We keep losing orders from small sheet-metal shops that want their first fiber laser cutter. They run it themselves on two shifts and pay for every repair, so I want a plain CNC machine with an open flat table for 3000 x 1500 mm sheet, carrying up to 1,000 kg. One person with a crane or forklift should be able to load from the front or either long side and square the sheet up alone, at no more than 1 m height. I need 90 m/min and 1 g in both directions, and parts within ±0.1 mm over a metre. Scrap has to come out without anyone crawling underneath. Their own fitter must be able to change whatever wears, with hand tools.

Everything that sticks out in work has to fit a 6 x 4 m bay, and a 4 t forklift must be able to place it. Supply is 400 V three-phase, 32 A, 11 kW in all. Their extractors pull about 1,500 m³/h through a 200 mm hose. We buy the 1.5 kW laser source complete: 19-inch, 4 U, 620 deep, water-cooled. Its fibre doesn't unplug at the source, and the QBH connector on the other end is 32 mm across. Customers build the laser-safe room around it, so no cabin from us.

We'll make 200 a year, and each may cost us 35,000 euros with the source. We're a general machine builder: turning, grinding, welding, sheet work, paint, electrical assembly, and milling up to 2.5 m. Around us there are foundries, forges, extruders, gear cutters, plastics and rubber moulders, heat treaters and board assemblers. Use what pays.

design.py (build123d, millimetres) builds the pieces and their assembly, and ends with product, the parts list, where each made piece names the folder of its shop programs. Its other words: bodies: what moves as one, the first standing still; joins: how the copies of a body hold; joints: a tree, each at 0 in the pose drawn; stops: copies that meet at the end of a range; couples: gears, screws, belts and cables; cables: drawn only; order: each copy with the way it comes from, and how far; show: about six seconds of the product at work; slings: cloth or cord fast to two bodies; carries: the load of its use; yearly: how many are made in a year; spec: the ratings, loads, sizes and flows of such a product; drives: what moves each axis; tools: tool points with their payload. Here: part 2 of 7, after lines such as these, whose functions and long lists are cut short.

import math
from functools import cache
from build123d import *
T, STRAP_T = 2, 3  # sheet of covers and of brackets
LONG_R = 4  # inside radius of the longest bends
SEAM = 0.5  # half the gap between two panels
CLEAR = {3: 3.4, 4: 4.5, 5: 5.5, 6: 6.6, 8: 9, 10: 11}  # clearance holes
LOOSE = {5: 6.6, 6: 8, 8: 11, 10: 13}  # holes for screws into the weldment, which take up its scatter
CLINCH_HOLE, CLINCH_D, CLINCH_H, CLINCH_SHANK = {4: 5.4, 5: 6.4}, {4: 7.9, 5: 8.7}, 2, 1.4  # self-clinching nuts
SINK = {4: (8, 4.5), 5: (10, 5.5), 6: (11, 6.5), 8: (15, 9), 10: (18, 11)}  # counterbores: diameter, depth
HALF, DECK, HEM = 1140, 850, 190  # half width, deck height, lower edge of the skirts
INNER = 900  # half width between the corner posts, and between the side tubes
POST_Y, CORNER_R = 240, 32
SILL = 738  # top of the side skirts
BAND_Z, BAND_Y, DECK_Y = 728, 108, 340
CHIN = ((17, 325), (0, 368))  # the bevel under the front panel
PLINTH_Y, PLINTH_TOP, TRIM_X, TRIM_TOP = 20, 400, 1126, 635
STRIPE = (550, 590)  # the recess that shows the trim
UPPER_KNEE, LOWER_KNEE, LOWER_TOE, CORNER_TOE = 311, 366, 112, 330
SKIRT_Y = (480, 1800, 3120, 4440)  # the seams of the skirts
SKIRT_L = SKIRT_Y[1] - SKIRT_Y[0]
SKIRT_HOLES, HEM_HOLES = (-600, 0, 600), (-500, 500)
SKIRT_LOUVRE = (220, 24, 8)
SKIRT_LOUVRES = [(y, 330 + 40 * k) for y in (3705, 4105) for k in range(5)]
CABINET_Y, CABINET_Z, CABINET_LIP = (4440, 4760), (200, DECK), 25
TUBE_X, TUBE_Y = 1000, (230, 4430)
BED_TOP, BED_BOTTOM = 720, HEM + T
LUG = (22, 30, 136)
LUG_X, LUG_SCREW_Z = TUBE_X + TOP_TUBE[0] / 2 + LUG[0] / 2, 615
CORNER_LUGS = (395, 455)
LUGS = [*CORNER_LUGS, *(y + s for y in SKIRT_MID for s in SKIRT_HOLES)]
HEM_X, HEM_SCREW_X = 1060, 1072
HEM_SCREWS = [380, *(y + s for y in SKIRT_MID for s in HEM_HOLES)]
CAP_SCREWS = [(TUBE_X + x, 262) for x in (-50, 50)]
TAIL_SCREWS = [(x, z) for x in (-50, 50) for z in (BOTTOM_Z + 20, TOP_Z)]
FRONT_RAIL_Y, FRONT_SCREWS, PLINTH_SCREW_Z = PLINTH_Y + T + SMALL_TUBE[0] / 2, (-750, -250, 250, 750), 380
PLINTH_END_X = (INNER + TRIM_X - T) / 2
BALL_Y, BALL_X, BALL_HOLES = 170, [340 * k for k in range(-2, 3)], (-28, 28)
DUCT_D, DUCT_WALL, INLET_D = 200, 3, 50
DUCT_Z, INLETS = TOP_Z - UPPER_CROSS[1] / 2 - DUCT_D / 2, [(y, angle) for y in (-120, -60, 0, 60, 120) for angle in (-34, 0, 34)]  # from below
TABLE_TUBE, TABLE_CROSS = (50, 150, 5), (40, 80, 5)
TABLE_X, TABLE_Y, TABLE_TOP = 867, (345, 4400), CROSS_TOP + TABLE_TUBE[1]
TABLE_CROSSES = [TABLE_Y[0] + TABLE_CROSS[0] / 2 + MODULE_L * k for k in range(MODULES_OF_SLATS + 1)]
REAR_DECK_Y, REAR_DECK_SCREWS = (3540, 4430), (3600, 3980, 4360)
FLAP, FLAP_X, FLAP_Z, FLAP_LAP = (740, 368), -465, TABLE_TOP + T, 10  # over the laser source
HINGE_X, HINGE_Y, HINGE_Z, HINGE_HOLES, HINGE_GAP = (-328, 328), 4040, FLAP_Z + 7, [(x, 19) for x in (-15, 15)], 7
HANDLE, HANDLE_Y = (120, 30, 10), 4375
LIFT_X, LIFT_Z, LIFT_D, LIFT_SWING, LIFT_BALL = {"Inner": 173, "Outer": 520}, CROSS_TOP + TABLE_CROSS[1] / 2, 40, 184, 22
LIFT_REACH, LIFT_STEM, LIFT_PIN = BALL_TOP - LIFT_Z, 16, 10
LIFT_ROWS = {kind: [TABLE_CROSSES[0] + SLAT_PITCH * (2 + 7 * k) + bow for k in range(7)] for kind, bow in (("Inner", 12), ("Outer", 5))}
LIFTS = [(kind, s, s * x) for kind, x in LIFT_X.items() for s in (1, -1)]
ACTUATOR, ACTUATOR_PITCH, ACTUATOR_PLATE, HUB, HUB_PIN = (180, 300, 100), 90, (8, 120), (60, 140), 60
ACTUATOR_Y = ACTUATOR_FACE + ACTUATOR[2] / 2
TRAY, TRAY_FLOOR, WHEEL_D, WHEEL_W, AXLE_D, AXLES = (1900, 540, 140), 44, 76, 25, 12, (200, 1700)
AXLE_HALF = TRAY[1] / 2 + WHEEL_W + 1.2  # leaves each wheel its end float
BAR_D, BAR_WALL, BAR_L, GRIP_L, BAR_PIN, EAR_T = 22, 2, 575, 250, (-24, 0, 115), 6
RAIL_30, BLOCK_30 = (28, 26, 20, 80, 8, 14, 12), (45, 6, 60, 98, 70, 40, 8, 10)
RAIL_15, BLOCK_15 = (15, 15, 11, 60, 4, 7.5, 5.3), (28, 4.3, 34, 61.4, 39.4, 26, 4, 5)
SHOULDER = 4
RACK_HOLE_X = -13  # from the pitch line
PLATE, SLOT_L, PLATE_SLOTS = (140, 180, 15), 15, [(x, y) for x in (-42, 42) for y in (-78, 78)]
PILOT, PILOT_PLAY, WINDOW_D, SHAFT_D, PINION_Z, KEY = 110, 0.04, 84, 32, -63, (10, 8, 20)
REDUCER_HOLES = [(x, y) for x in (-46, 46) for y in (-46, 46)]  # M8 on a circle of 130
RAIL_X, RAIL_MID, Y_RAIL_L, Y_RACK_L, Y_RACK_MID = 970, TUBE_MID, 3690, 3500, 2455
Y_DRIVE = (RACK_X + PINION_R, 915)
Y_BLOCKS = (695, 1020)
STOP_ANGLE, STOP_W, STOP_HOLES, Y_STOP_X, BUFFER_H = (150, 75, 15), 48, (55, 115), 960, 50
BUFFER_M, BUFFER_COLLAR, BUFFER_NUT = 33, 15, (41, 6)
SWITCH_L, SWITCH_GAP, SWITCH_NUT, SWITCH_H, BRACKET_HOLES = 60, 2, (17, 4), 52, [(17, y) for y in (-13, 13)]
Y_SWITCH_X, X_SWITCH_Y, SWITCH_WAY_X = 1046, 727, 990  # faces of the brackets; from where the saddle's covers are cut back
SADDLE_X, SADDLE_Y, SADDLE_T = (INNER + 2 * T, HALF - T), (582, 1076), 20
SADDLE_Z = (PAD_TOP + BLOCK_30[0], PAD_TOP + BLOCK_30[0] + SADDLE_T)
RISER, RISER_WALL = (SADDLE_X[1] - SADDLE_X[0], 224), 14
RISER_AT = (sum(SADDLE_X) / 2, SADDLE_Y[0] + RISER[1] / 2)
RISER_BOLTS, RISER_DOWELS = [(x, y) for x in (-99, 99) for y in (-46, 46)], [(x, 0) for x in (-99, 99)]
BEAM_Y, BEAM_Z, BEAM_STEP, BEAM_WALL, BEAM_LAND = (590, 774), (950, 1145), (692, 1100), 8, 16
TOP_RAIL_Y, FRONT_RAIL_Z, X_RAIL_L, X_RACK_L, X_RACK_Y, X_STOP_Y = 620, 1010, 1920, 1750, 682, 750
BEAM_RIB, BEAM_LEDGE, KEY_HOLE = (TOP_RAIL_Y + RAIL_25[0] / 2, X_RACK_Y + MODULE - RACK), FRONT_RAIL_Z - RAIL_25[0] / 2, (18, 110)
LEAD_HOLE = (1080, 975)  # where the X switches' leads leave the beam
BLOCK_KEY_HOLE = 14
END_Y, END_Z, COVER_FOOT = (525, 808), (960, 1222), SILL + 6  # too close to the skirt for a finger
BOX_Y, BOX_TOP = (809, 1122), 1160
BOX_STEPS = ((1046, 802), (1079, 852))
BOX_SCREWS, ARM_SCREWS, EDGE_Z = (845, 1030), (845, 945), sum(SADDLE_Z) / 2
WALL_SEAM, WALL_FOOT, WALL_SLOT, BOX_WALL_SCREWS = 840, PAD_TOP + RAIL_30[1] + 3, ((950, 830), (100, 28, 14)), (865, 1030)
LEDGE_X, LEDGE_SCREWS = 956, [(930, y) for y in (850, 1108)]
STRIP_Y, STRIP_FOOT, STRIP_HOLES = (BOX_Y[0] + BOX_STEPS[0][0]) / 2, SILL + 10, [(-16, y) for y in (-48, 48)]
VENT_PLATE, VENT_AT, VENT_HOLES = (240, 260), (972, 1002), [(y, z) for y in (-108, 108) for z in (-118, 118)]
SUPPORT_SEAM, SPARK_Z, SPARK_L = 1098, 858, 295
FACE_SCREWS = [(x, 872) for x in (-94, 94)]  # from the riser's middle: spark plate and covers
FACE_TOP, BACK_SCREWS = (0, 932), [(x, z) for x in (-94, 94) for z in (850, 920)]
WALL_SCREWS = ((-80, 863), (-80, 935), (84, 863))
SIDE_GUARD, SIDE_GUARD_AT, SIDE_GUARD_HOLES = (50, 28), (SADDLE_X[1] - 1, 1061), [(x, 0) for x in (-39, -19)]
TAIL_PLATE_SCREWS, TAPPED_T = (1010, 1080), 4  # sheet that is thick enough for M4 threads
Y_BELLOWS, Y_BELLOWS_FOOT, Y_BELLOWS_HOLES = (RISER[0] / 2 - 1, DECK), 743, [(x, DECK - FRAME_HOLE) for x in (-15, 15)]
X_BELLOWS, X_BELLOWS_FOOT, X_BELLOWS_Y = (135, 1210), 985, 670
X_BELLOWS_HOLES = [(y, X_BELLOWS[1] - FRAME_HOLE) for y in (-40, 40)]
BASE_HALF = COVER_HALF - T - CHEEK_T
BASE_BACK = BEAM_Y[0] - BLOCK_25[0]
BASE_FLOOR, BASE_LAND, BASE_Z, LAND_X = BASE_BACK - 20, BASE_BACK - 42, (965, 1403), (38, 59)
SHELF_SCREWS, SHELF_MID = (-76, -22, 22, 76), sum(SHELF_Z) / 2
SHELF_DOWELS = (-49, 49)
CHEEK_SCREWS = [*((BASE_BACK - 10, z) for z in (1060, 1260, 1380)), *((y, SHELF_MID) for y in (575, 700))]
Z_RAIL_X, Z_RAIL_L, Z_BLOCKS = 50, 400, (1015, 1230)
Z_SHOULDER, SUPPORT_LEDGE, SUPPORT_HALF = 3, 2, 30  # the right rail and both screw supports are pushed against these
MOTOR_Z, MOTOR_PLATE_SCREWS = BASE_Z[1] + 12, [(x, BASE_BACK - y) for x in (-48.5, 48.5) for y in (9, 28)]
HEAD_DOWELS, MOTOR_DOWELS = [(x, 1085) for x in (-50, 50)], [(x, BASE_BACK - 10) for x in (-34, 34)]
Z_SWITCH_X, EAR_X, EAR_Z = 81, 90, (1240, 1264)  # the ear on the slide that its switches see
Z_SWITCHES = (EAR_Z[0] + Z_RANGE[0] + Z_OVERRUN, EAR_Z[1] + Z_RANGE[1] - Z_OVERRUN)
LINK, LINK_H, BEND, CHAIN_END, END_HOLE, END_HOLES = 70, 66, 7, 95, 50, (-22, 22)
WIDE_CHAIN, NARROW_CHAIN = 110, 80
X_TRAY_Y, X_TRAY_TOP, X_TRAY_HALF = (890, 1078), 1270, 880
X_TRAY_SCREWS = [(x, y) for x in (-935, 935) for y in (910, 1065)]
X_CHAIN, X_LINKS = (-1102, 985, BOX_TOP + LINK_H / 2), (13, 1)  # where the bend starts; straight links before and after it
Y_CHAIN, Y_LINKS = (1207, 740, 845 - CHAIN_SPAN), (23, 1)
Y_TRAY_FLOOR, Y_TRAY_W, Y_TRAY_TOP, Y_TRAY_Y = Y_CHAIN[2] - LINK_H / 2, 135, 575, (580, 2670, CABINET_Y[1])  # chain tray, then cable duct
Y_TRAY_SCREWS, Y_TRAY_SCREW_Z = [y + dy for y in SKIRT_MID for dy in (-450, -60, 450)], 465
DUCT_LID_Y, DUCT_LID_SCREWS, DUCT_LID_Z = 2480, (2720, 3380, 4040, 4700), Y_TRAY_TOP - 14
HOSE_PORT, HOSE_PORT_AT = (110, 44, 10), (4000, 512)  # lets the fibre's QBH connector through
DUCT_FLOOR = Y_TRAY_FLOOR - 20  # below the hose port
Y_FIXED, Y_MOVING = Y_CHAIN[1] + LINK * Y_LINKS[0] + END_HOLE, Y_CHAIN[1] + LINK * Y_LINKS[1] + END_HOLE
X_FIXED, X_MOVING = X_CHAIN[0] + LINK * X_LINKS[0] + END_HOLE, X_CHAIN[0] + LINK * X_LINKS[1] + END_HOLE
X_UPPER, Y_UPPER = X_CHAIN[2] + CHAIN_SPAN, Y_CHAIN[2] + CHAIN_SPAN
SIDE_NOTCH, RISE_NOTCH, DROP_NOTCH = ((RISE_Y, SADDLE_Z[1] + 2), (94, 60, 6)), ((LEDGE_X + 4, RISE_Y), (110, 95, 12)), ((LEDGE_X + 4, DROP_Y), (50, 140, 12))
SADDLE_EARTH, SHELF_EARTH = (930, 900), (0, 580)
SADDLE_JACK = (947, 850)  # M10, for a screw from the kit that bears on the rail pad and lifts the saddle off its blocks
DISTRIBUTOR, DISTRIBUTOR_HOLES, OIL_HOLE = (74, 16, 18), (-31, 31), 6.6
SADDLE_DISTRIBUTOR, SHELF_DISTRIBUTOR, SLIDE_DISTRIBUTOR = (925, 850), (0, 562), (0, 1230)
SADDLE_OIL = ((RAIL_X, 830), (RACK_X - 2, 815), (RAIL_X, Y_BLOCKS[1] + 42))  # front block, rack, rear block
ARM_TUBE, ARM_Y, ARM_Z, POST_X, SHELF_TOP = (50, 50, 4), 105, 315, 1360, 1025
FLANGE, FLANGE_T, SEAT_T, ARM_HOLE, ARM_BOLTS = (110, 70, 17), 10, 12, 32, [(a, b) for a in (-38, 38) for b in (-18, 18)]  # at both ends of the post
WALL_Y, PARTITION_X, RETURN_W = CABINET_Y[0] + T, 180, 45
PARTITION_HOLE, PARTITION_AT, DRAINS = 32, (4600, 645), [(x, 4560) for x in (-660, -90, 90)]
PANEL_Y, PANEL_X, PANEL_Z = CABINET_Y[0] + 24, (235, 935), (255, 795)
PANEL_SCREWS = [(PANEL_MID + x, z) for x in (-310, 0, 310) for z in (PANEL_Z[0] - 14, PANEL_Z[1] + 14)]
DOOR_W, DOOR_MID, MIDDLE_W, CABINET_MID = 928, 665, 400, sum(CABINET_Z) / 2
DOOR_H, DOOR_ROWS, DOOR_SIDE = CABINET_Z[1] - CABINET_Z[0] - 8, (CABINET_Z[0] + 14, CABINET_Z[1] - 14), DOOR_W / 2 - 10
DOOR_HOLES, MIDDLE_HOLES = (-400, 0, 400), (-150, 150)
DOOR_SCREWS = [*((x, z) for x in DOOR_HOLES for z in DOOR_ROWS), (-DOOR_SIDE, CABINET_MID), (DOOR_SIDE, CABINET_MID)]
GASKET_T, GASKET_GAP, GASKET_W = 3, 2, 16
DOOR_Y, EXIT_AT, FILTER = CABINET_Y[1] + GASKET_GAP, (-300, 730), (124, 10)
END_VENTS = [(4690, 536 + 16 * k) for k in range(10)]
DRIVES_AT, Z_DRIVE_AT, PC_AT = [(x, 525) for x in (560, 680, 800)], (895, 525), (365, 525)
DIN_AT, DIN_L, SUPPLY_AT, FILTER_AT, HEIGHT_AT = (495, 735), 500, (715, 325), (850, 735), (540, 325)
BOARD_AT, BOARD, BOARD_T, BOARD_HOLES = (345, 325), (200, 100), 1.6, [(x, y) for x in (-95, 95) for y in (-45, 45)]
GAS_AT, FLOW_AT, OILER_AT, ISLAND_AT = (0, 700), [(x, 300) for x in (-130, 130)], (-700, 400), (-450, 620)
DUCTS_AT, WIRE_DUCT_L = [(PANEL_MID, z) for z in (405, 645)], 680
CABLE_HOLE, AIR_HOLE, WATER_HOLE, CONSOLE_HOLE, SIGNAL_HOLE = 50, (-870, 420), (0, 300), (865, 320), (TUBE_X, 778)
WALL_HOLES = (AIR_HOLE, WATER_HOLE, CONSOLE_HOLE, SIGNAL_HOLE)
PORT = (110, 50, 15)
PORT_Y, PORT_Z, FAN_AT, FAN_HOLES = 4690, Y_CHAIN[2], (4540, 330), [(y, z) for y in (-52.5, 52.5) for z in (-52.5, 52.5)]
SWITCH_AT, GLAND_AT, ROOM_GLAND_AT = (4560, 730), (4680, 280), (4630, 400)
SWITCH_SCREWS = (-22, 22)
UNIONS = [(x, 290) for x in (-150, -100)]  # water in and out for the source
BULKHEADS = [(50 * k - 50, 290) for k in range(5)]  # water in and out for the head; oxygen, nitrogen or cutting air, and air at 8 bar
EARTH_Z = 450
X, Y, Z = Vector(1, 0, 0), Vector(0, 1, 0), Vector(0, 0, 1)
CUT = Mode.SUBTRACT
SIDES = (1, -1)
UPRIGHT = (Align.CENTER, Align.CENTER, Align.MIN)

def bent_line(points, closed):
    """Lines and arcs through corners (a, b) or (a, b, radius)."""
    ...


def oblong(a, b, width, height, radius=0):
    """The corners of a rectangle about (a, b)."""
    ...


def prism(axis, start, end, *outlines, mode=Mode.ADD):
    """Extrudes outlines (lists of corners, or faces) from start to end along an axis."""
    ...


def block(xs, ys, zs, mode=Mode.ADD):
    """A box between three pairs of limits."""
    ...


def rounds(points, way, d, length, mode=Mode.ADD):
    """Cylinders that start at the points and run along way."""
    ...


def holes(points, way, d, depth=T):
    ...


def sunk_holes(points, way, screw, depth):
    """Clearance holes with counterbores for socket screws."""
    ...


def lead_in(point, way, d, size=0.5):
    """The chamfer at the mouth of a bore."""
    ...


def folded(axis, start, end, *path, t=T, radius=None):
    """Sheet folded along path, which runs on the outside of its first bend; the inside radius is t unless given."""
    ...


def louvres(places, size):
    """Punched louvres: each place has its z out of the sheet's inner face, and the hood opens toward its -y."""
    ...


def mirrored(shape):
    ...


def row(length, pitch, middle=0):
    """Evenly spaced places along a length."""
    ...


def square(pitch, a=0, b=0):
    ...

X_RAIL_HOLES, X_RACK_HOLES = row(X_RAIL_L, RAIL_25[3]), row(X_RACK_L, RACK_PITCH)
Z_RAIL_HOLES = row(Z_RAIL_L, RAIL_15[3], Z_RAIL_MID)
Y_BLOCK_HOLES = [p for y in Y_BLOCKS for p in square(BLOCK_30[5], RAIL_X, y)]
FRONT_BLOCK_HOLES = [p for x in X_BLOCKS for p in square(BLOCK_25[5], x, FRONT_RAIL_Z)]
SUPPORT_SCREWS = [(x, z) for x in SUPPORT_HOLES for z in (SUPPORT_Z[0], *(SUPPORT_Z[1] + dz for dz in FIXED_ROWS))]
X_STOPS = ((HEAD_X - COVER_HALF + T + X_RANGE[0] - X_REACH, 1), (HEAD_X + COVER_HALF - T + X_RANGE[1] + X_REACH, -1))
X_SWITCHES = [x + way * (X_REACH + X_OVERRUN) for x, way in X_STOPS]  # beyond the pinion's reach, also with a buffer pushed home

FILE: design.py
def make_rear_deck():
    (front, back), top, half = REAR_DECK_Y, TABLE_TOP + T, TABLE_X - TABLE_TUBE[0] / 2 - 4
    with BuildPart() as part:
        folded("X", -half, half, (front, top - 45), (front, top), (back, top), (back, top - 45))
        block((-INNER + 6, INNER - 6), (front + 8, back - 8), (top - T, top))
        holes([(s * TABLE_X, y, top) for s in SIDES for y in REAR_DECK_SCREWS], -Z, LOOSE[5])
        prism("Z", top - T, top, oblong(FLAP_X, HINGE_Y + HINGE_GAP + (FLAP[1] - FLAP_LAP + 4) / 2, FLAP[0] - 2 * FLAP_LAP, FLAP[1] - FLAP_LAP - 4, 4), mode=CUT)
        holes([(FLAP_X + x + dx, HINGE_Y - dy, top) for x in HINGE_X for dx, dy in HINGE_HOLES], -Z, CLINCH_HOLE[4])
    return part.part


def make_deck_flap():
    with BuildPart() as part:
        prism("Z", 0, T, oblong(0, HINGE_GAP + FLAP[1] / 2, *FLAP, 5))
        holes([(x + dx, dy, 0) for x in HINGE_X for dx, dy in HINGE_HOLES], Z, CLINCH_HOLE[4])
        holes([(s * HANDLE[0] / 2, HANDLE_Y - HINGE_Y, 0) for s in SIDES], Z, CLEAR[5])
    return part.part


def lift_shaft(kind):
    """Bright bar with a tapped hole for each ball's stem, and a reamed one for the actuator's pin"""
    start = TABLE_CROSSES[0]
    rounds([(0, start, 0)], Y, LIFT_D, ACTUATOR_Y + HUB[1] / 2 - start)
    holes([(0, y, LIFT_D / 2) for y in LIFT_ROWS[kind]], -Z, LIFT_STEM, LIFT_D)
    holes([(0, ACTUATOR_Y + HUB_PIN, LIFT_D / 2)], -Z, LIFT_PIN, LIFT_D)


def make_inner_lift_shaft():
    with BuildPart() as part:
        lift_shaft("Inner")
    return part.part


def make_outer_lift_shaft():
    with BuildPart() as part:
        lift_shaft("Outer")
    return part.part


def make_actuator_plate():
    """Welded between the table tubes, behind the cutting field and under the rear deck"""
    (thick, height), half = ACTUATOR_PLATE, TABLE_X - TABLE_TUBE[0] / 2
    with BuildPart() as part:
        block((-half, half), (-thick, 0), (-height / 2, height / 2))
        holes([(x, 0, 0) for *_, x in LIFTS], -Y, HUB[0] + 4, thick)
        holes([(a, 0, z) for *_, x in LIFTS for a, z in square(ACTUATOR_PITCH, x)], -Y, 8, thick)
    return part.part


# ---------------------------------------------------------------- Scrap trolleys
def make_scrap_tray():
    length, width, height = TRAY
    with BuildPart() as part:
        folded("X", 2 * T + 1, length - 2 * T - 1, (-width / 2, height), (-width / 2, 0), (width / 2, 0), (width / 2, height))
        folded("Y", -width / 2 + 2 * T + 1, width / 2 - 2 * T - 1, (0, height), (0, 0), (length, 0), (length, height))
    return part.part


def make_axle():
    """A washer and a screw at each end keep the wheels on"""
    with BuildPart() as part:
        rounds([(0, -AXLE_HALF, 0)], Y, AXLE_D, 2 * AXLE_HALF)
        for s in SIDES:
            holes([(0, s * AXLE_HALF, 0)], -Y * s, 6, 14)
    return part.part


def make_drawbar_ear():
    with BuildPart() as part:
        prism("Y", -EAR_T / 2, EAR_T / 2, [(-BAR_PIN[0], -42), (-BAR_PIN[0], 42), (-18, 14, 14), (-18, -14, 14)])
        holes([(0, -EAR_T / 2, 0)], Y, CLEAR[8], EAR_T)
    return part.part


def make_drawbar():
    with BuildPart() as part:
        rounds([(14, 0, 0)], -X, BAR_D, BAR_L + 14 - BAR_D / 2)
        holes([(14, 0, 0)], -X, BAR_D - 2 * BAR_WALL, BAR_L + 14)
        holes([(0, -BAR_D / 2, 0)], Y, 8.5, BAR_D)
    return part.part


def make_drawbar_grip():
    with BuildPart() as part:
        rounds([(0, -GRIP_L / 2, 0)], Y, BAR_D, GRIP_L)
        holes([(0, -GRIP_L / 2, 0)], Y, BAR_D - 2 * BAR_WALL, GRIP_L)
    return part.part


# ---------------------------------------------------------------- Skirts and front
def make_upper_skirt():
    half = SKIRT_L / 2 - SEAM
    with BuildPart() as part:
        folded("Y", -half, half, (LUG_X - LUG[0] / 2, SILL), (HALF, SILL), (HALF, STRIPE[1]))
        holes([(LUG_X, y, SILL) for y in SKIRT_HOLES], -Z, LOOSE[5])
    return part.part


def make_trim_strip():
    half = SKIRT_L / 2 - SEAM
    with BuildPart() as part:
        block((TRIM_X - T, TRIM_X), (-half, half), (STRIPE[0] + LONG_R + 1, TRIM_TOP))
        holes([(TRIM_X, y, LUG_SCREW_Z) for y in SKIRT_HOLES], -X, LOOSE[5])
    return part.part


def lower_skirt(start, end, tray):
    """Hem under the bed, face, ledge, and a leg that is screwed behind the trim."""
    folded("Y", start, end, (HEM_X, HEM), (HALF, HEM), (HALF, STRIPE[0]), (TRIM_X - T, STRIPE[0]), (TRIM_X - T, TRIM_TOP), radius=LONG_R)
    holes([(TRIM_X - T, y, LUG_SCREW_Z) for y in LUGS if start < y < end], -X, LOOSE[5])
    holes([(HEM_SCREW_X, y, HEM) for y in HEM_SCREWS if start < y < end], Z, LOOSE[5])
    if tray:
        holes([(HALF, y, Y_TRAY_SCREW_Z) for y in Y_TRAY_SCREWS if start < y < end], -X, CLINCH_HOLE[5])


def make_right_front_skirt():
    edge = Vector(0, LOWER_KNEE - LOWER_TOE, STRIPE[0] - HEM)
    slant = Plane((0, LOWER_TOE, HEM), x_dir=X, z_dir=edge)
    with BuildPart() as part:
        lower_skirt(LOWER_KNEE + 8, SKIRT_Y[0] - SEAM, False)
        folded("Y", LOWER_TOE + 20, LOWER_KNEE + 8, (HEM_X, HEM), (HALF, HEM), (HALF, HEM + 12), radius=LONG_R)
        prism("X", HALF - T, HALF, [(LOWER_TOE + 11, HEM + 8), (LOWER_KNEE + 9, HEM + 8), (LOWER_KNEE + 9, STRIPE[0] - 8), (LOWER_KNEE, STRIPE[0] - 8)])
        folded(slant, 20, edge.length - 11, (HALF, 12), (HALF, 0), (TRIM_X + 1, 0))
    return part.part


def make_left_front_skirt():
    return mirrored(make_right_front_skirt())


def make_right_middle_skirt(tray=True):
    with BuildPart() as part:
        lower_skirt(SKIRT_Y[0] + SEAM, SKIRT_Y[1] - SEAM, tray)
    return part.part


def make_left_middle_skirt():
    return mirrored(make_right_middle_skirt(False))


def make_right_rear_skirt(tray=True):
    with BuildPart() as part:
        lower_skirt(SKIRT_Y[2] + SEAM, SKIRT_Y[3] - SEAM, tray)
        if tray:  # fibre and hoses pass into the cable duct
            prism("X", HALF - T, HALF, oblong(*HOSE_PORT_AT, *HOSE_PORT), mode=CUT)
    return part.part


def make_left_rear_skirt(vented=True):
    with BuildPart() as part:
        mirror(make_right_rear_skirt(False), about=Plane.YZ)
        if vented:
            louvres([Plane((T - HALF, y, z), x_dir=-Y, z_dir=-X).location for y, z in SKIRT_LOUVRES], SKIRT_LOUVRE)
    return part.part


def plinth_sheet(half, screw_places):
    folded("X", -half, half, (PLINTH_Y, PLINTH_TOP), (PLINTH_Y, HEM), (PLINTH_Y + 30, HEM))
    holes([(x, PLINTH_Y, PLINTH_SCREW_Z) for x in screw_places], Y, LOOSE[5])


def make_plinth():
    with BuildPart() as part:
        plinth_sheet(INNER - 2 * SEAM, FRONT_SCREWS)
    return part.part


def make_plinth_end():
    with BuildPart() as part:
        plinth_sheet(PLINTH_END_X - INNER, [0])
    return part.part


def make_right_trim_wing(arm=True):
    front, knee = PLINTH_Y, LOWER_KNEE + 4
    with BuildPart() as part:
        prism("X", TRIM_X - T, TRIM_X, [(front, HEM), (LOWER_TOE + 16, HEM), (LOWER_TOE + 16, HEM + 8), (190, HEM + 8), (knee, 450), (knee, STRIPE[0] + LONG_R + 1),
                                        (SKIRT_Y[0] - SEAM, STRIPE[0] + LONG_R + 1), (SKIRT_Y[0] - SEAM, TRIM_TOP), (270, TRIM_TOP), (front, PLINTH_TOP)])
        holes([(TRIM_X, y, LUG_SCREW_Z) for y in CORNER_LUGS], -X, LOOSE[5])
        if arm:
            prism("X", TRIM_X - T, TRIM_X, oblong(ARM_Y, ARM_Z, FLANGE[0] + 4, FLANGE[1] + 4, FLANGE[2] + 2), mode=CUT)
    return part.part


def make_left_trim_wing():
    return mirrored(make_right_trim_wing(False))


def make_front_panel():
    with BuildPart() as part:
        folded("X", -INNER, INNER, *CHIN, (0, BAND_Z), (FRONT_RAIL_Y + 14, BAND_Z))
        holes([(x, FRONT_RAIL_Y, BAND_Z) for x in FRONT_SCREWS], -Z, LOOSE[5])
    return part.part


def make_front_band():
    with BuildPart() as part:
        folded("X", -INNER, INNER, (0, BAND_Z + SEAM), (0, DECK - T), (BALL_Y + 35, DECK - T))
        holes([(x + dx, BALL_Y, DECK - T) for x in BALL_X for dx in BALL_HOLES], -Z, LOOSE[5])
    return part.part


def make_front_deck():
    with BuildPart() as part:
        folded("X", -INNER, INNER, (BAND_Y, DECK), (DECK_Y, DECK), (DECK_Y, DECK - 40))
        holes([(x + dx, BALL_Y, DECK) for x in BALL_X for dx in BALL_HOLES], -Z, LOOSE[5])
    return part.part


def make_right_corner():
    start, end, crease, toe = INNER + 2 * SEAM, SKIRT_Y[0] - SEAM, CHIN[1][1] + 2, CORNER_R + T
    with BuildPart() as part:
        folded("Z", crease, DECK - T, (start, 0), (HALF, 0), (HALF, POST_Y), radius=CORNER_R - T)
        folded("Z", CORNER_TOE, crease, (HALF - CORNER_R - 1, 0), (HALF, 0), (HALF, toe), radius=CORNER_R - T)
        folded("X", start, HALF - CORNER_R - 1 - T, *CHIN, (0, crease + 10))
        prism("X", HALF - T, HALF, [(toe, CORNER_TOE), (UPPER_KNEE, STRIPE[1]), (end, STRIPE[1]), (end, SILL - 8), (toe, SILL - 8)])
        prism("X", HALF - T, HALF, [(toe, CORNER_TOE), (UPPER_KNEE, CORNER_TOE), (UPPER_KNEE, STRIPE[1])], mode=CUT)
        folded("Y", POST_Y + 3, end, (LUG_X - LUG[0] / 2, SILL), (HALF, SILL), (HALF, SILL - 20))
        holes([(LUG_X, y, SILL) for y in CORNER_LUGS], -Z, LOOSE[5])
    return part.part


def make_left_corner():
    return mirrored(make_right_corner())


def make_right_corner_cap():
    start = INNER + 2 * SEAM
    with BuildPart() as part:
        prism("Z", DECK - T, DECK, [(start + 2 * T, 0), (HALF, 0, CORNER_R), (HALF, POST_Y - 3 * T), (start + 2 * T, POST_Y - 3 * T)])
        folded("X", start + 3 * T, HALF - T - SEAM, (POST_Y - 20, DECK), (POST_Y, DECK), (POST_Y, SILL + T))
        folded("X", TUBE_X - 75, TUBE_X + 75, (POST_Y - T, SILL + 10), (POST_Y - T, BED_TOP), (POST_Y + 36, BED_TOP))
        folded("Y", 2 * T, POST_Y - 3 * T, (start + 20, DECK), (start, DECK), (start, DECK - 40))
        holes([(x, y, BED_TOP) for x, y in CAP_SCREWS], Z, LOOSE[5])
        holes([(RISER_AT[0] + x, POST_Y, z) for x, z in Y_BELLOWS_HOLES], -Y, CLINCH_HOLE[4])
    return part.part


def make_left_corner_cap():
    return mirrored(make_right_corner_cap())


def tray_sheet(start, end, floor):
    """A flange on the right skirt, a floor and an outer wall."""
    folded("Y", start, end, (HALF, Y_TRAY_SCREW_Z - 15), (HALF, floor), (HALF + Y_TRAY_W, floor), (HALF + Y_TRAY_W, Y_TRAY_TOP))
    holes([(HALF, y, Y_TRAY_SCREW_Z) for y in Y_TRAY_SCREWS if start < y < end], X, CLEAR[5])


def make_y_chain_tray():
    """Guides the chain between its wall and the skirt; a lip closes the step down into the cable duct"""
    start, end, _ = Y_TRAY_Y
    with BuildPart() as part:
        tray_sheet(start, end - SEAM, Y_TRAY_FLOOR)
        folded("X", HALF + 3 * T, HALF + Y_TRAY_W - 2 * T, (end - 20, Y_TRAY_FLOOR), (end + 3 * T, Y_TRAY_FLOOR), (end + 3 * T, DUCT_FLOOR + T))
        holes([(Y_CHAIN[0] + x, Y_FIXED, Y_TRAY_FLOOR) for x in END_HOLES], -Z, CLINCH_HOLE[5])
    return part.part


def make_cable_duct():
    """Takes cables, hoses and the fibre from their ports to the chain"""
    _, start, end = Y_TRAY_Y
    with BuildPart() as part:
        tray_sheet(start + SEAM, end - 3 * T, DUCT_FLOOR)
        folded("X", HALF + 3 * T, HALF + Y_TRAY_W - 2 * T, (end - 20, DUCT_FLOOR - T), (end, DUCT_FLOOR - T), (end, Y_TRAY_TOP))
        holes([(HALF + Y_TRAY_W, y, DUCT_LID_Z) for y in DUCT_LID_SCREWS], X, CLINCH_HOLE[5])
    return part.part


def make_duct_lid():
    """Screwed to the duct's wall; its inner leg stands on the skirt's ledge"""
    start, end, top, out = DUCT_LID_Y, Y_TRAY_Y[2], Y_TRAY_TOP + 2 * T, HALF + Y_TRAY_W + 2 * T
    with BuildPart() as part:
        folded("Y", start, end, (HALF + SEAM, top), (out, top), (out, DUCT_LID_Z - 12))
        folded("Y", start, CABINET_Y[0] - 5, (HALF + 10, top), (TRIM_X + 4, top), (TRIM_X + 4, STRIPE[0]))
        holes([(out, y, DUCT_LID_Z) for y in DUCT_LID_SCREWS], -X, CLEAR[5])
    return part.part


# ---------------------------------------------------------------- Rear cabinet
def make_cabinet_shell():
    (front, back), (low, high) = CABINET_Y, CABINET_Z
    with BuildPart() as part:
        folded("X", -HALF + T, HALF - T, (back - T, low + CABINET_LIP), (back - T, low), (front, low), (front, high), (back - T, high), (back - T, high - CABINET_LIP), radius=LONG_R)
        holes([(0, front, DUCT_Z)], Y, DUCT_D + 10)
        holes([(s * TUBE_X + x, front, z) for s in SIDES for x, z in TAIL_SCREWS], Y, LOOSE[10])
        holes([(x, front, z) for x, z in WALL_HOLES], Y, CABLE_HOLE)
        holes([(x, front, z) for x, z in WALL_UNIT_SCREWS], Y, CLINCH_HOLE[4])
        holes([(x, y, low) for x, y in DRAINS], Z, 12)
        holes([(x, front, z) for x, z in PANEL_SCREWS], Y, CLINCH_HOLE[5])
        holes([(TUBE_X, front, EARTH_Z)], Y, LOOSE[6])
        holes([(s * RISER_AT[0] + x, front, z) for s in SIDES for x, z in Y_BELLOWS_HOLES], Y, CLINCH_HOLE[4])
        holes([(x, back - T, z) for x in (*MIDDLE_HOLES, *(s * DOOR_MID + x for s in SIDES for x in DOOR_HOLES)) for z in DOOR_ROWS], -Y, CLINCH_HOLE[5])
    return part.part


def air_slots(a, b):
    """The field of slots behind a 120 filter."""
    return [oblong(a, b + 12 * k, 90, 8, 3) for k in range(-4, 5)]


def door_flange(x, way):
    """Turns a wall whose outside lies at x in behind a door, between the shell's lips."""
    back, (low, high) = CABINET_Y[1] - T, CABINET_Z
    block((x, x + way * T), (back - 3 * T, back), (low + CABINET_LIP - 1, high - CABINET_LIP + 1), CUT)
    folded("Z", low + CABINET_LIP + 1, high - CABINET_LIP - 1, (x, back - 20), (x, back), (x + way * RETURN_W, back))


def make_right_cabinet_end(ports=True):
    (front, back), (low, high) = CABINET_Y, CABINET_Z
    with BuildPart() as part:
        prism("X", HALF - T, HALF, oblong((front + back - T) / 2, CABINET_MID, back - T - front, high - low, LONG_R + T))
        door_flange(HALF, -1)
        holes([(DOOR_MID + DOOR_SIDE, back - T, CABINET_MID)], -Y, CLINCH_HOLE[5])
        if ports:
            prism("X", HALF - T, HALF, *air_slots(*FAN_AT), oblong(PORT_Y, PORT_Z, *PORT), mode=CUT)
            holes([(HALF, FAN_AT[0] + y, FAN_AT[1] + z) for y, z in FAN_HOLES], -X, CLEAR[4])
            holes([(HALF, *SWITCH_AT)], -X, 22.5)
            holes([(HALF, SWITCH_AT[0] + y, SWITCH_AT[1]) for y in SWITCH_SCREWS], -X, CLEAR[4])
            holes([(HALF, *GLAND_AT)], -X, 32.5)
            holes([(HALF, *ROOM_GLAND_AT)], -X, 20.5)
        else:
            prism("X", HALF - T, HALF, *[oblong(y, z, 60, 7, 3) for y, z in END_VENTS], mode=CUT)
    return part.part


def make_left_cabinet_end():
    return mirrored(make_right_cabinet_end(False))


def make_partition():
    """Welded in all round; it keeps oxygen and water from the electrics on one side and from the oil on the other"""
    back, (low, high) = CABINET_Y[1] - 2 * T, CABINET_Z
    with BuildPart() as part:
        prism("X", PARTITION_X, PARTITION_X + T, oblong((WALL_Y + back) / 2, CABINET_MID, back - WALL_Y, high - low - 2 * T, LONG_R + 1))
        door_flange(PARTITION_X, 1)
        holes([(PARTITION_X, *PARTITION_AT)], X, PARTITION_HOLE)
        holes([(DOOR_MID - DOOR_SIDE, back, CABINET_MID)], Y, CLINCH_HOLE[5])
    return part.part


def make_cabinet_door():
    """A screwed rear panel with an air outlet"""
    with BuildPart() as part:
        prism("Y", -T, 0, oblong(0, CABINET_MID, DOOR_W, DOOR_H, 5))
        prism("Y", -T, 0, *air_slots(*EXIT_AT), mode=CUT)
        holes([(EXIT_AT[0] + x, 0, EXIT_AT[1] + z) for x, z in FAN_HOLES], -Y, CLEAR[4])
        holes([(x, 0, z) for x, z in DOOR_SCREWS], -Y, CLEAR[5])
    return part.part


def make_door_gasket():
    """Foam strip round a door, drawn as thick as it is sold"""
    with BuildPart() as part:
        prism("Y", -T - GASKET_T, -T, oblong(0, CABINET_MID, DOOR_W - 4, DOOR_H - 4, 3))
        prism("Y", -T - GASKET_T, -T, oblong(0, CABINET_MID, DOOR_W - 4 - 2 * GASKET_W, DOOR_H - 4 - 2 * GASKET_W), mode=CUT)
        holes([(x, -T, z) for x, z in DOOR_SCREWS], -Y, CLEAR[5], GASKET_T)
    return part.part


def make_service_panel():
    """The middle of the rear, with exhaust, water and gas; slots above and below air its bay"""
    with BuildPart() as part:
        prism("Y", -T, 0, oblong(0, CABINET_MID, MIDDLE_W, DOOR_H, 5))
        prism("Y", -T, 0, *[oblong(x, z, 120, 7, 3) for x in (-75, 75) for z in (240, 254, 780, 794)], mode=CUT)
        holes([(0, 0, DUCT_Z)], -Y, DUCT_D + 4)
        holes([(x, 0, z) for x, z in UNIONS], -Y, 22.5)
        holes([(x, 0, z) for x, z in BULKHEADS], -Y, 16.5)
        holes([(x, 0, z) for x in MIDDLE_HOLES for z in DOOR_ROWS], -Y, CLEAR[5])
    return part.part


# Units on the mounting plate, and on the cabinet's wall in the other two bays: their size (wide, deep, high) and their places. Each has an ear above and below for an M4 screw.
PANEL_UNITS = {"Servo drive": ((90, 180, 150), DRIVES_AT), "Z servo drive": ((50, 170, 150), [Z_DRIVE_AT]), "Power supply": ((160, 40, 97), [SUPPLY_AT]),
               "Line filter": ((150, 70, 75), [FILTER_AT]), "Height controller": ((150, 50, 90), [HEIGHT_AT]), "Computer": ((240, 85, 150), [PC_AT])}
WALL_UNITS = {"Gas valve block": ((200, 70, 60), [GAS_AT]), "Flow switch": ((60, 60, 60), FLOW_AT), "Lubricator": ((130, 120, 200), [OILER_AT]), "Air valve island": ((150, 70, 80), [ISLAND_AT])}
UNITS = {**PANEL_UNITS, **WALL_UNITS}
UNIT_SCREWS, WALL_UNIT_SCREWS = ([(x, z + s * (size[2] / 2 + 7)) for size, places in units.values() for x, z in places for s in SIDES] for units in (PANEL_UNITS, WALL_UNITS))
RAIL_SCREWS = [(DIN_AT[0] + s * (DIN_L / 2 - 12), DIN_AT[1]) for s in SIDES] + [(x + s * (WIRE_DUCT_L / 2 - 30), z) for x, z in DUCTS_AT for s in SIDES]
STANDOFFS = [(BOARD_AT[0] + x, BOARD_AT[1] + z) for x, z in BOARD_HOLES]


def make_mounting_plate():
    (low, high), wall = PANEL_Z, CABINET_Y[0] + 2 * T
    with BuildPart() as part:
        folded("X", *PANEL_X, (wall - T, low - 24), (wall - T, low + T), (PANEL_Y - T, low + T), (PANEL_Y - T, high - T), (wall - T, high - T), (wall - T, high + 24))
        holes([(CONSOLE_HOLE[0], PANEL_Y, CONSOLE_HOLE[1])], -Y, CABLE_HOLE)
        holes([(x, wall, z) for x, z in PANEL_SCREWS], -Y, CLEAR[5])
        holes([(x, PANEL_Y, z) for x, z in UNIT_SCREWS + RAIL_SCREWS + STANDOFFS], -Y, CLINCH_HOLE[4])
    return part.part


def make_terminal_board():
    """Switch inputs, and relays for valves, lubricator and brake"""
    with BuildPart() as part:
        Box(*BOARD, BOARD_T, align=UPRIGHT)
        holes([(x, y, 0) for x, y in BOARD_HOLES], Z, 3.2, BOARD_T)
    return part.part


# ---------------------------------------------------------------- Gantry
def make_end_stop():
    """A length of angle that carries a buffer on its face, x = 0"""
    foot, height, wall = STOP_ANGLE
    with BuildPart() as part:
        prism("Y", -STOP_W / 2, STOP_W / 2, [(0, 0), (foot, 0), (foot, wall), (wall, wall), (wall, height), (0, height)])
        holes([(x, 0, 0) for x in STOP_HOLES], Z, CLEAR[10], wall)
        holes([(0, 0, BUFFER_H)], X, BUFFER_M, wall)
    return part.part


def make_switch_bracket():
    """Its face, x = 0, looks at the moving side"""
    with BuildPart() as part:
        folded("Y", -20, 20, (0, SWITCH_H + 11), (0, 0), (26, 0), t=STRAP_T)
        holes([(0, 0, SWITCH_H)], X, 12.5, STRAP_T)
        holes([(x, y, 0) for x, y in BRACKET_HOLES], Z, CLEAR[5], STRAP_T)
    return part.part


def make_right_saddle(arm=True):
    """Sits on two blocks, and carries a riser and a Y drive"""
    low, high = SADDLE_Z
    with BuildPart() as part:
        block(SADDLE_X, SADDLE_Y, SADDLE_Z)
        fillet(part.edges().filter_by(Axis.Z), 6)
        holes([(*Y_DRIVE, high)], -Z, WINDOW_D, SADDLE_T)
        holes([(x, y, high) for x, y in SADDLE_OIL], -Z, OIL_HOLE, SADDLE_T)
        holes([(*SADDLE_JACK, high)], -Z, 10, SADDLE_T)
        holes([(SADDLE_DISTRIBUTOR[0], SADDLE_DISTRIBUTOR[1] + y, high) for y in DISTRIBUTOR_HOLES], -Z, 4, 11)
        sunk_holes([(x, y, high) for x, y in Y_BLOCK_HOLES], -Z, 8, SADDLE_T)
        sunk_holes([(RISER_AT[0] + x, RISER_AT[1] + y, low) for x, y in RISER_BOLTS], Z, 10, SADDLE_T)
        holes([(RISER_AT[0] + x, RISER_AT[1] + y, high) for x, y in RISER_DOWELS], -Z, 8, 10)
        if arm:
            holes([(*SADDLE_EARTH, high)], -Z, 6, SADDLE_T)
        holes([(Y_DRIVE[0] + x, Y_DRIVE[1] + y, high) for x, y in PLATE_SLOTS], -Z, 8, SADDLE_T)
        holes([(SADDLE_X[1], y, EDGE_Z) for y in (ARM_SCREWS if arm else BOX_SCREWS)], -X, 5, 16)
        holes([(SADDLE_X[0], y, EDGE_Z) for y in BOX_WALL_SCREWS], X, 5, 16)
        holes([(x, SADDLE_Y[1], EDGE_Z) for x in TAIL_PLATE_SCREWS], -Y, 5, 16)
        holes([(SIDE_GUARD_AT[0] + x, SIDE_GUARD_AT[1] + y, low) for x, y in SIDE_GUARD_HOLES] + [(HALF + x, STRIP_Y + y, low) for x, y in STRIP_HOLES], Z, 5, 14)
    return part.part


def make_left_saddle():
    return mirrored(make_right_saddle(False))


def make_side_guard():
    """Hangs under a saddle, and keeps fingers out of the step in the drive cover"""
    width, length = SIDE_GUARD
    with BuildPart() as part:
        folded("Y", -length / 2, length / 2, (-width, 0), (0, 0), (0, COVER_FOOT - SADDLE_Z[0]))
        holes([(x, y, 0) for x, y in SIDE_GUARD_HOLES], -Z, CLEAR[5])
    return part.part


def make_cover_strip():
    """Hangs under a saddle, and closes the side below the drive cover."""
    half = STRIP_Y - BOX_Y[0]
    with BuildPart() as part:
        folded("Y", -half, half, (-28, 0), (0, 0), (0, STRIP_FOOT - SADDLE_Z[0]))
        holes([(x, y, 0) for x, y in STRIP_HOLES], -Z, CLEAR[5])
    return part.part


def riser_section():
    """A box with a thick land at each end for the bolts."""
    width, depth = RISER
    a, b, land = width / 2 - RISER_WALL, depth / 2 - RISER_WALL, width / 2 - 34
    half = [(a, -b, 6), (a, -68, 5), (land, -64, 8), (land, 64, 8), (a, 68, 5), (a, b, 6)]
    return Face(bent_line(oblong(0, 0, width, depth, 6), True), [bent_line(half + [(-x, -y, r) for x, y, r in half], True)])


def make_riser():
    low, high, half = SADDLE_Z[1], BEAM_Z[0], RISER[1] / 2
    with BuildPart() as part:
        prism("Z", low, high, riser_section())
        for z, way in ((low, Z), (high, -Z)):
            holes([(x, y, z) for x, y in RISER_BOLTS], way, 10, 32)
            holes([(x, y, z) for x, y in RISER_DOWELS], way, 8, 12)
        holes([(x, -half, z) for x, z in (*FACE_SCREWS, FACE_TOP)], Y, 5, RISER_WALL)
        holes([(x, -half, z) for x, z in Y_BELLOWS_HOLES], Y, 4, RISER_WALL)
        holes([(x, half, z) for x, z in BACK_SCREWS], -Y, 5, RISER_WALL)
        for s in SIDES:
            holes([(s * RISER[0] / 2, y, z) for y, z in WALL_SCREWS], -X * s, 5, RISER_WALL)
    return part.part


def beam_section(stock=0):
    """Three cells, thick under rails, rack and bolts; stock stands on the faces that are milled."""
    (front, back), (low, high), (step_y, step_z), wall, land = BEAM_Y, BEAM_Z, BEAM_STEP, BEAM_WALL, BEAM_LAND
    rib, ledge, web, top, face = BEAM_RIB, BEAM_LEDGE, 1054, high + stock, front - stock
    outer = [(front, low - stock), (back, low - stock), (back, step_z, 2), (step_y, step_z, 3), (step_y, top), (rib[1], top), (rib[1], high + SHOULDER), (rib[0], high + SHOULDER), (rib[0], top),
             (face, top), (face, ledge), (front - SHOULDER, ledge), (front - SHOULDER, ledge - 12), (front, ledge - 12)]
    cells = [((front + 10, step_y - wall), (web + wall / 2, high - land)), ((front + land, step_y - wall), (low + land, web - wall / 2)), ((step_y, back - wall), (low + land, step_z - 14))]
    return Face(bent_line(outer, True), [bent_line(oblong(sum(ys) / 2, sum(zs) / 2, ys[1] - ys[0], zs[1] - zs[0], 6), True) for ys, zs in cells])


BEAM_BOLTS = [(s * RISER_AT[0] + x, RISER_AT[1] + y) for s in SIDES for x, y in RISER_BOLTS]
DOWELS = [(s * RISER_AT[0] + x, RISER_AT[1] + y) for s in SIDES for x, y in RISER_DOWELS]
X_STOP_HOLES = [x - way * back for x, way in X_STOPS for back in STOP_HOLES]
BLOCK_KEY_HOLES = [(s * x, y) for s in SIDES for x, y in square(BLOCK_30[5], RAIL_X, Y_BLOCKS[0])]

def make_beam():
    low, high = BEAM_Z
    with BuildPart() as part:
        prism("X", -HALF + T, HALF - T, beam_section())
        holes([(x, TOP_RAIL_Y, high) for x in X_RAIL_HOLES], -Z, 6, BEAM_LAND)
        holes([(x, BEAM_Y[0], FRONT_RAIL_Z) for x in X_RAIL_HOLES], Y, 6, BEAM_LAND)
        holes([(x, X_RACK_Y + RACK_HOLE_X, high) for x in X_RACK_HOLES], -Z, 6, BEAM_LAND)
        holes([(x, X_STOP_Y, BEAM_STEP[1]) for x in X_STOP_HOLES], -Z, 10, BEAM_LAND + 4)
        holes([(x + dx, X_SWITCH_Y - dy, BEAM_STEP[1]) for x in X_SWITCHES for dy, dx in BRACKET_HOLES], -Z, 5, BEAM_LAND)
        holes([(x, y, low) for x, y in BEAM_BOLTS], Z, CLEAR[10], BEAM_LAND)
        holes([(x, y, high + SHOULDER) for x, y in BEAM_BOLTS], -Z, *KEY_HOLE)  # the driver's way to the bolts
        holes([(x, y, low) for x, y in DOWELS], Z, 8, 10)
        holes([(x, y, low) for x, y in BLOCK_KEY_HOLES], Z, BLOCK_KEY_HOLE, high - low)  # and to the screws of the front Y blocks, inside the risers
        holes([(LEAD_HOLE[0], BEAM_Y[1], LEAD_HOLE[1])], -Y, 12, BEAM_LAND)
    return part.part


def make_drive_plate():
    """Holds a reducer by its 110 pilot; the slots set the mesh"""
    height = PLATE[2]
    with BuildPart() as part:
        prism("Z", 0, height, oblong(0, 0, *PLATE[:2], 8))
        with BuildSketch():
            with Locations(*PLATE_SLOTS):
                SlotOverall(SLOT_L, CLEAR[8])
        extrude(amount=height, mode=CUT)
        holes([(0, 0, 0)], Z, PILOT + PILOT_PLAY, height)
        lead_in((0, 0, height), -Z, PILOT + PILOT_PLAY)
        sunk_holes([(x, y, 0) for x, y in REDUCER_HOLES], Z, 8, height)
    return part.part


def make_right_end_plate():
    (front, back), (step, top), face = END_Y, END_Z, SADDLE_Y[0] - T
    with BuildPart() as part:
        prism("X", HALF - T, HALF, [(face + 3 * T, COVER_FOOT), (back - 3 * T, COVER_FOOT), (back - 3 * T, step), (back, step), (back, top - 3 * T), (front + 3 * T, top - 3 * T), (front + 3 * T, step), (face + 3 * T, step)])
        folded("Z", COVER_FOOT, BEAM_Z[0] - T, (SUPPORT_SEAM + 1, face), (HALF, face), (HALF, face + 20))
        folded("Z", SADDLE_Z[1] + T, BEAM_Z[0] - T, (HALF, back - 20), (HALF, back), (SUPPORT_SEAM + 1, back))
        folded("Z", step, top - 3 * T, (HALF - 14, front), (HALF, front), (HALF, front + 20))
        folded("Y", front + 3 * T, back, (HALF - 14, top), (HALF, top), (HALF, top - 20))
        holes([(RISER_AT[0] + FACE_SCREWS[1][0], face, FACE_SCREWS[1][1])], Y, CLEAR[5])
        holes([(RISER_AT[0] + x, back, z) for x, z in BACK_SCREWS[2:]], -Y, CLEAR[5])
        holes([(HALF, X_BELLOWS_Y + y, z) for y, z in X_BELLOWS_HOLES], -X, 4)
    return part.part


def make_left_end_plate():
    return mirrored(make_right_end_plate())


def make_right_support_cover():
    face, wall = SADDLE_Y[0] - T, SADDLE_X[0] - T
    with BuildPart() as part:
        folded("Z", WALL_FOOT, BEAM_Z[0] - T, (SUPPORT_SEAM, face), (wall, face), (wall, WALL_SEAM - SEAM))
        block((SWITCH_WAY_X, HALF), (face, face + T), (WALL_FOOT, SADDLE_Z[0]), CUT)
        holes([(RISER_AT[0] + x, face, z) for x, z in (FACE_SCREWS[0], FACE_TOP)], Y, CLEAR[5])
        holes([(RISER_AT[0] + x, face, z) for x, z in Y_BELLOWS_HOLES], Y, CLEAR[4])
        holes([(wall, RISER_AT[1] + y, z) for y, z in WALL_SCREWS], X, CLEAR[5])
    return part.part


def make_left_support_cover():
    return mirrored(make_right_support_cover())


def make_right_drive_box_wall():
    """The inner wall of a drive box; its ledge carries the X chain's tray and the drive cover."""
    (front, back), wall, top, seam, step = BOX_Y, SADDLE_X[0] - T, BOX_TOP - T, WALL_SEAM + SEAM, BOX_STEPS[1][1]
    with BuildPart() as part:
        prism("X", wall, wall + T, [(seam, WALL_FOOT), (SADDLE_Y[1], WALL_FOOT), (SADDLE_Y[1], step), (back, step), (back, top - 3 * T), (front, top - 3 * T), (front, BEAM_Z[0] - 1), (seam, BEAM_Z[0] - 1)])
        folded("Y", front, back - 3 * T, (wall, top - 20), (wall, top), (LEDGE_X, top))
        prism("X", wall, wall + T, oblong(*WALL_SLOT[0], *WALL_SLOT[1]), mode=CUT)
        holes([(wall, y, EDGE_Z) for y in BOX_WALL_SCREWS], X, CLEAR[5])
        holes([(x, y, top) for x, y in (*X_TRAY_SCREWS[2:], *LEDGE_SCREWS)], -Z, CLINCH_HOLE[5])
    return part.part


def make_left_drive_box_wall():
    return mirrored(make_right_drive_box_wall())


def make_right_drive_cover(port=True):
    """Lifts off upward; its notches leave the cables where they lie."""
    (front, back), ((y0, z0), (y1, z1)), wall, foot = BOX_Y, BOX_STEPS, SADDLE_X[0] - T, SADDLE_Z[0] + 1
    (mouth, middle), (width, depth, radius) = RISE_NOTCH if port else DROP_NOTCH
    with BuildPart() as part:
        prism("X", HALF - T, HALF, [(front, foot), (y0, foot), (y0, z0 - 12), (y1, z0), (y1, z1), (back - 3 * T, z1), (back - 3 * T, BOX_TOP - 3 * T), (front, BOX_TOP - 3 * T)])
        folded("Y", front, back - 3 * T, (wall, BOX_TOP), (HALF, BOX_TOP), (HALF, BOX_TOP - 20))
        block((wall, HALF - 3 * T), (back - 3 * T, back), (BOX_TOP - T, BOX_TOP))
        folded("Z", z1, BOX_TOP - 3 * T, (wall + T + SEAM, back), (HALF, back), (HALF, back - 20))
        block((wall + T + SEAM, HALF - 3 * T), (back - T, back), (BOX_TOP - 3 * T, BOX_TOP - T - SEAM))
        prism("X", HALF - T, HALF, oblong(*VENT_AT, VENT_PLATE[0] - 44, VENT_PLATE[1] - 30, 8), mode=CUT)
        holes([(HALF, VENT_AT[0] + y, VENT_AT[1] + z) for y, z in VENT_HOLES], -X, CLINCH_HOLE[4])
        holes([(x, y, BOX_TOP) for x, y in LEDGE_SCREWS], -Z, CLEAR[5])
        block((wall, mouth), (X_TRAY_Y[0] + 2 * T, middle + width / 2), (BOX_TOP - T, BOX_TOP), CUT)  # round the tray's tongue
        prism("Z", BOX_TOP - T, BOX_TOP, oblong(mouth, middle, 2 * depth, width, radius), mode=CUT)
        if port:
            (y, z), (width, depth, radius) = SIDE_NOTCH
            prism("X", HALF - T, HALF, oblong(y, z, width, 2 * depth, radius), *[oblong(y, foot, CLEAR[5], 2 * (EDGE_Z - foot) + CLEAR[5], CLEAR[5] / 2) for y in ARM_SCREWS], mode=CUT)
        else:
            holes([(HALF, y, EDGE_Z) for y in BOX_SCREWS], -X, CLEAR[5])
    return part.part


def make_left_drive_cover():
    return mirrored(make_right_drive_cover(False))


def make_vent_plate():
    with BuildPart() as part:
        prism("Z", 0, T, oblong(0, 0, *VENT_PLATE, 5))
        prism("Z", 0, T, *[oblong(0, y, VENT_PLATE[0] - 50, 3, 1) for y in row(VENT_PLATE[1] - 20, 13)], mode=CUT)
        holes([(x, y, 0) for x, y in VENT_HOLES], Z, CLEAR[4])
    return part.part


def make_spark_plate():
    half = RISER[0] / 2 - 2
    with BuildPart() as part:
        folded("X", -half, half, (0, SPARK_Z + 26), (0, SPARK_Z - T), (-SPARK_L, SPARK_Z - T))
        fillet(part.edges().filter_by(Axis.Z).group_by(Axis.Y)[0], 20)
        holes([(x, 0, z) for x, z in FACE_SCREWS], -Y, CLEAR[5])
    return part.part


def make_bellows_plate():
    """Closes the rear of a saddle, and meets the buffer"""
    half, low, step, face = Y_BELLOWS[0], WALL_FOOT, SWITCH_WAY_X - RISER_AT[0], -TAPPED_T / 2
    with BuildPart() as part:
        prism("Y", face, -face, [(-half, low), (step, low), (step, SADDLE_Z[0]), (half, SADDLE_Z[0]), (half, DECK + 25), (-half, DECK + 25)])
        holes([(x, face, z) for x, z in Y_BELLOWS_HOLES], Y, 4, TAPPED_T)
        holes([(x - RISER_AT[0], face, EDGE_Z) for x in TAIL_PLATE_SCREWS], Y, CLEAR[5], TAPPED_T)
    return part.part


def make_x_chain_tray():
    (front, back), floor = X_TRAY_Y, BOX_TOP - T
    with BuildPart() as part:
        folded("X", -X_TRAY_HALF, X_TRAY_HALF, (front, X_TRAY_TOP), (front, floor), (back, floor), (back, X_TRAY_TOP))
        block((1 - LEDGE_X, LEDGE_X - 1), (front + 3 * T, back - 3 * T), (floor, BOX_TOP))
        prism("Y", front, front + T, oblong(0, X_TRAY_TOP - 10, 30, 6, 3), mode=CUT)
        holes([(x, y, floor) for x, y in X_TRAY_SCREWS], Z, CLEAR[5])
        holes([(X_FIXED, X_CHAIN[1] + y, floor) for y in END_HOLES], Z, CLINCH_HOLE[5])
    return part.part


def make_y_chain_arm():
    seat = Y_UPPER - LINK_H / 2
    with BuildPart() as part:
        folded("Y", ARM_SCREWS[0] - 15, ARM_SCREWS[1] + 15, (HALF, EDGE_Z - 15), (HALF, seat), (Y_CHAIN[0] + WIDE_CHAIN / 2, seat), t=STRAP_T)
        holes([(HALF, y, EDGE_Z) for y in ARM_SCREWS], X, CLEAR[5], STRAP_T)
        holes([(Y_CHAIN[0] + x, Y_MOVING, seat) for x in END_HOLES], -Z, CLINCH_HOLE[5], STRAP_T)
    return part.part


# ---------------------------------------------------------------- Carriage and Z slide
def make_carriage_base():
    """Hangs on the front X blocks; two raised lands take the Z rails, and the screw lies between them."""
    floor = BASE_BACK - BASE_FLOOR
    with BuildPart() as part:
        block((-BASE_HALF, BASE_HALF), (BASE_FLOOR, BASE_BACK), BASE_Z)
        for s in SIDES:
            block((s * LAND_X[0], s * LAND_X[1]), (BASE_LAND, BASE_FLOOR), BASE_Z)
            holes([(s * Z_RAIL_X, BASE_LAND, z) for z in Z_RAIL_HOLES], Y, 4, 14)
            holes([(s * BASE_HALF, y, z) for y, z in CHEEK_SCREWS[:3]], -X * s, 5, 16)
        block((LAND_X[0], Z_RAIL_X - RAIL_15[0] / 2), (BASE_LAND - Z_SHOULDER, BASE_LAND), BASE_Z)
        block((SUPPORT_HALF, LAND_X[0]), (BASE_FLOOR - SUPPORT_LEDGE, BASE_FLOOR), BASE_Z)
        holes([(x, BASE_BACK, SHELF_MID) for x in SHELF_DOWELS], -Y, 8, 10)
        holes([(x, y, BASE_Z[1]) for x, y in MOTOR_DOWELS], -Z, 8, 10)
        sunk_holes([(x, BASE_FLOOR, z) for x, z in FRONT_BLOCK_HOLES], Y, 6, floor)
        holes([(x, BASE_FLOOR, z) for x, z in FRONT_BLOCK_HOLES], -Y, SINK[6][0], SUPPORT_LEDGE)
        sunk_holes([(x, BASE_FLOOR, SHELF_MID) for x in SHELF_SCREWS], Y, 8, floor)
        holes([(x, BASE_FLOOR, z) for x, z in SUPPORT_SCREWS], Y, 6, 17)
        holes([(Z_SWITCH_X, BASE_FLOOR, z) for z in Z_SWITCHES], Y, 12, floor)
        holes([(x, y, BASE_Z[1]) for x, y in MOTOR_PLATE_SCREWS], -Z, 6, 20)
    return part.part
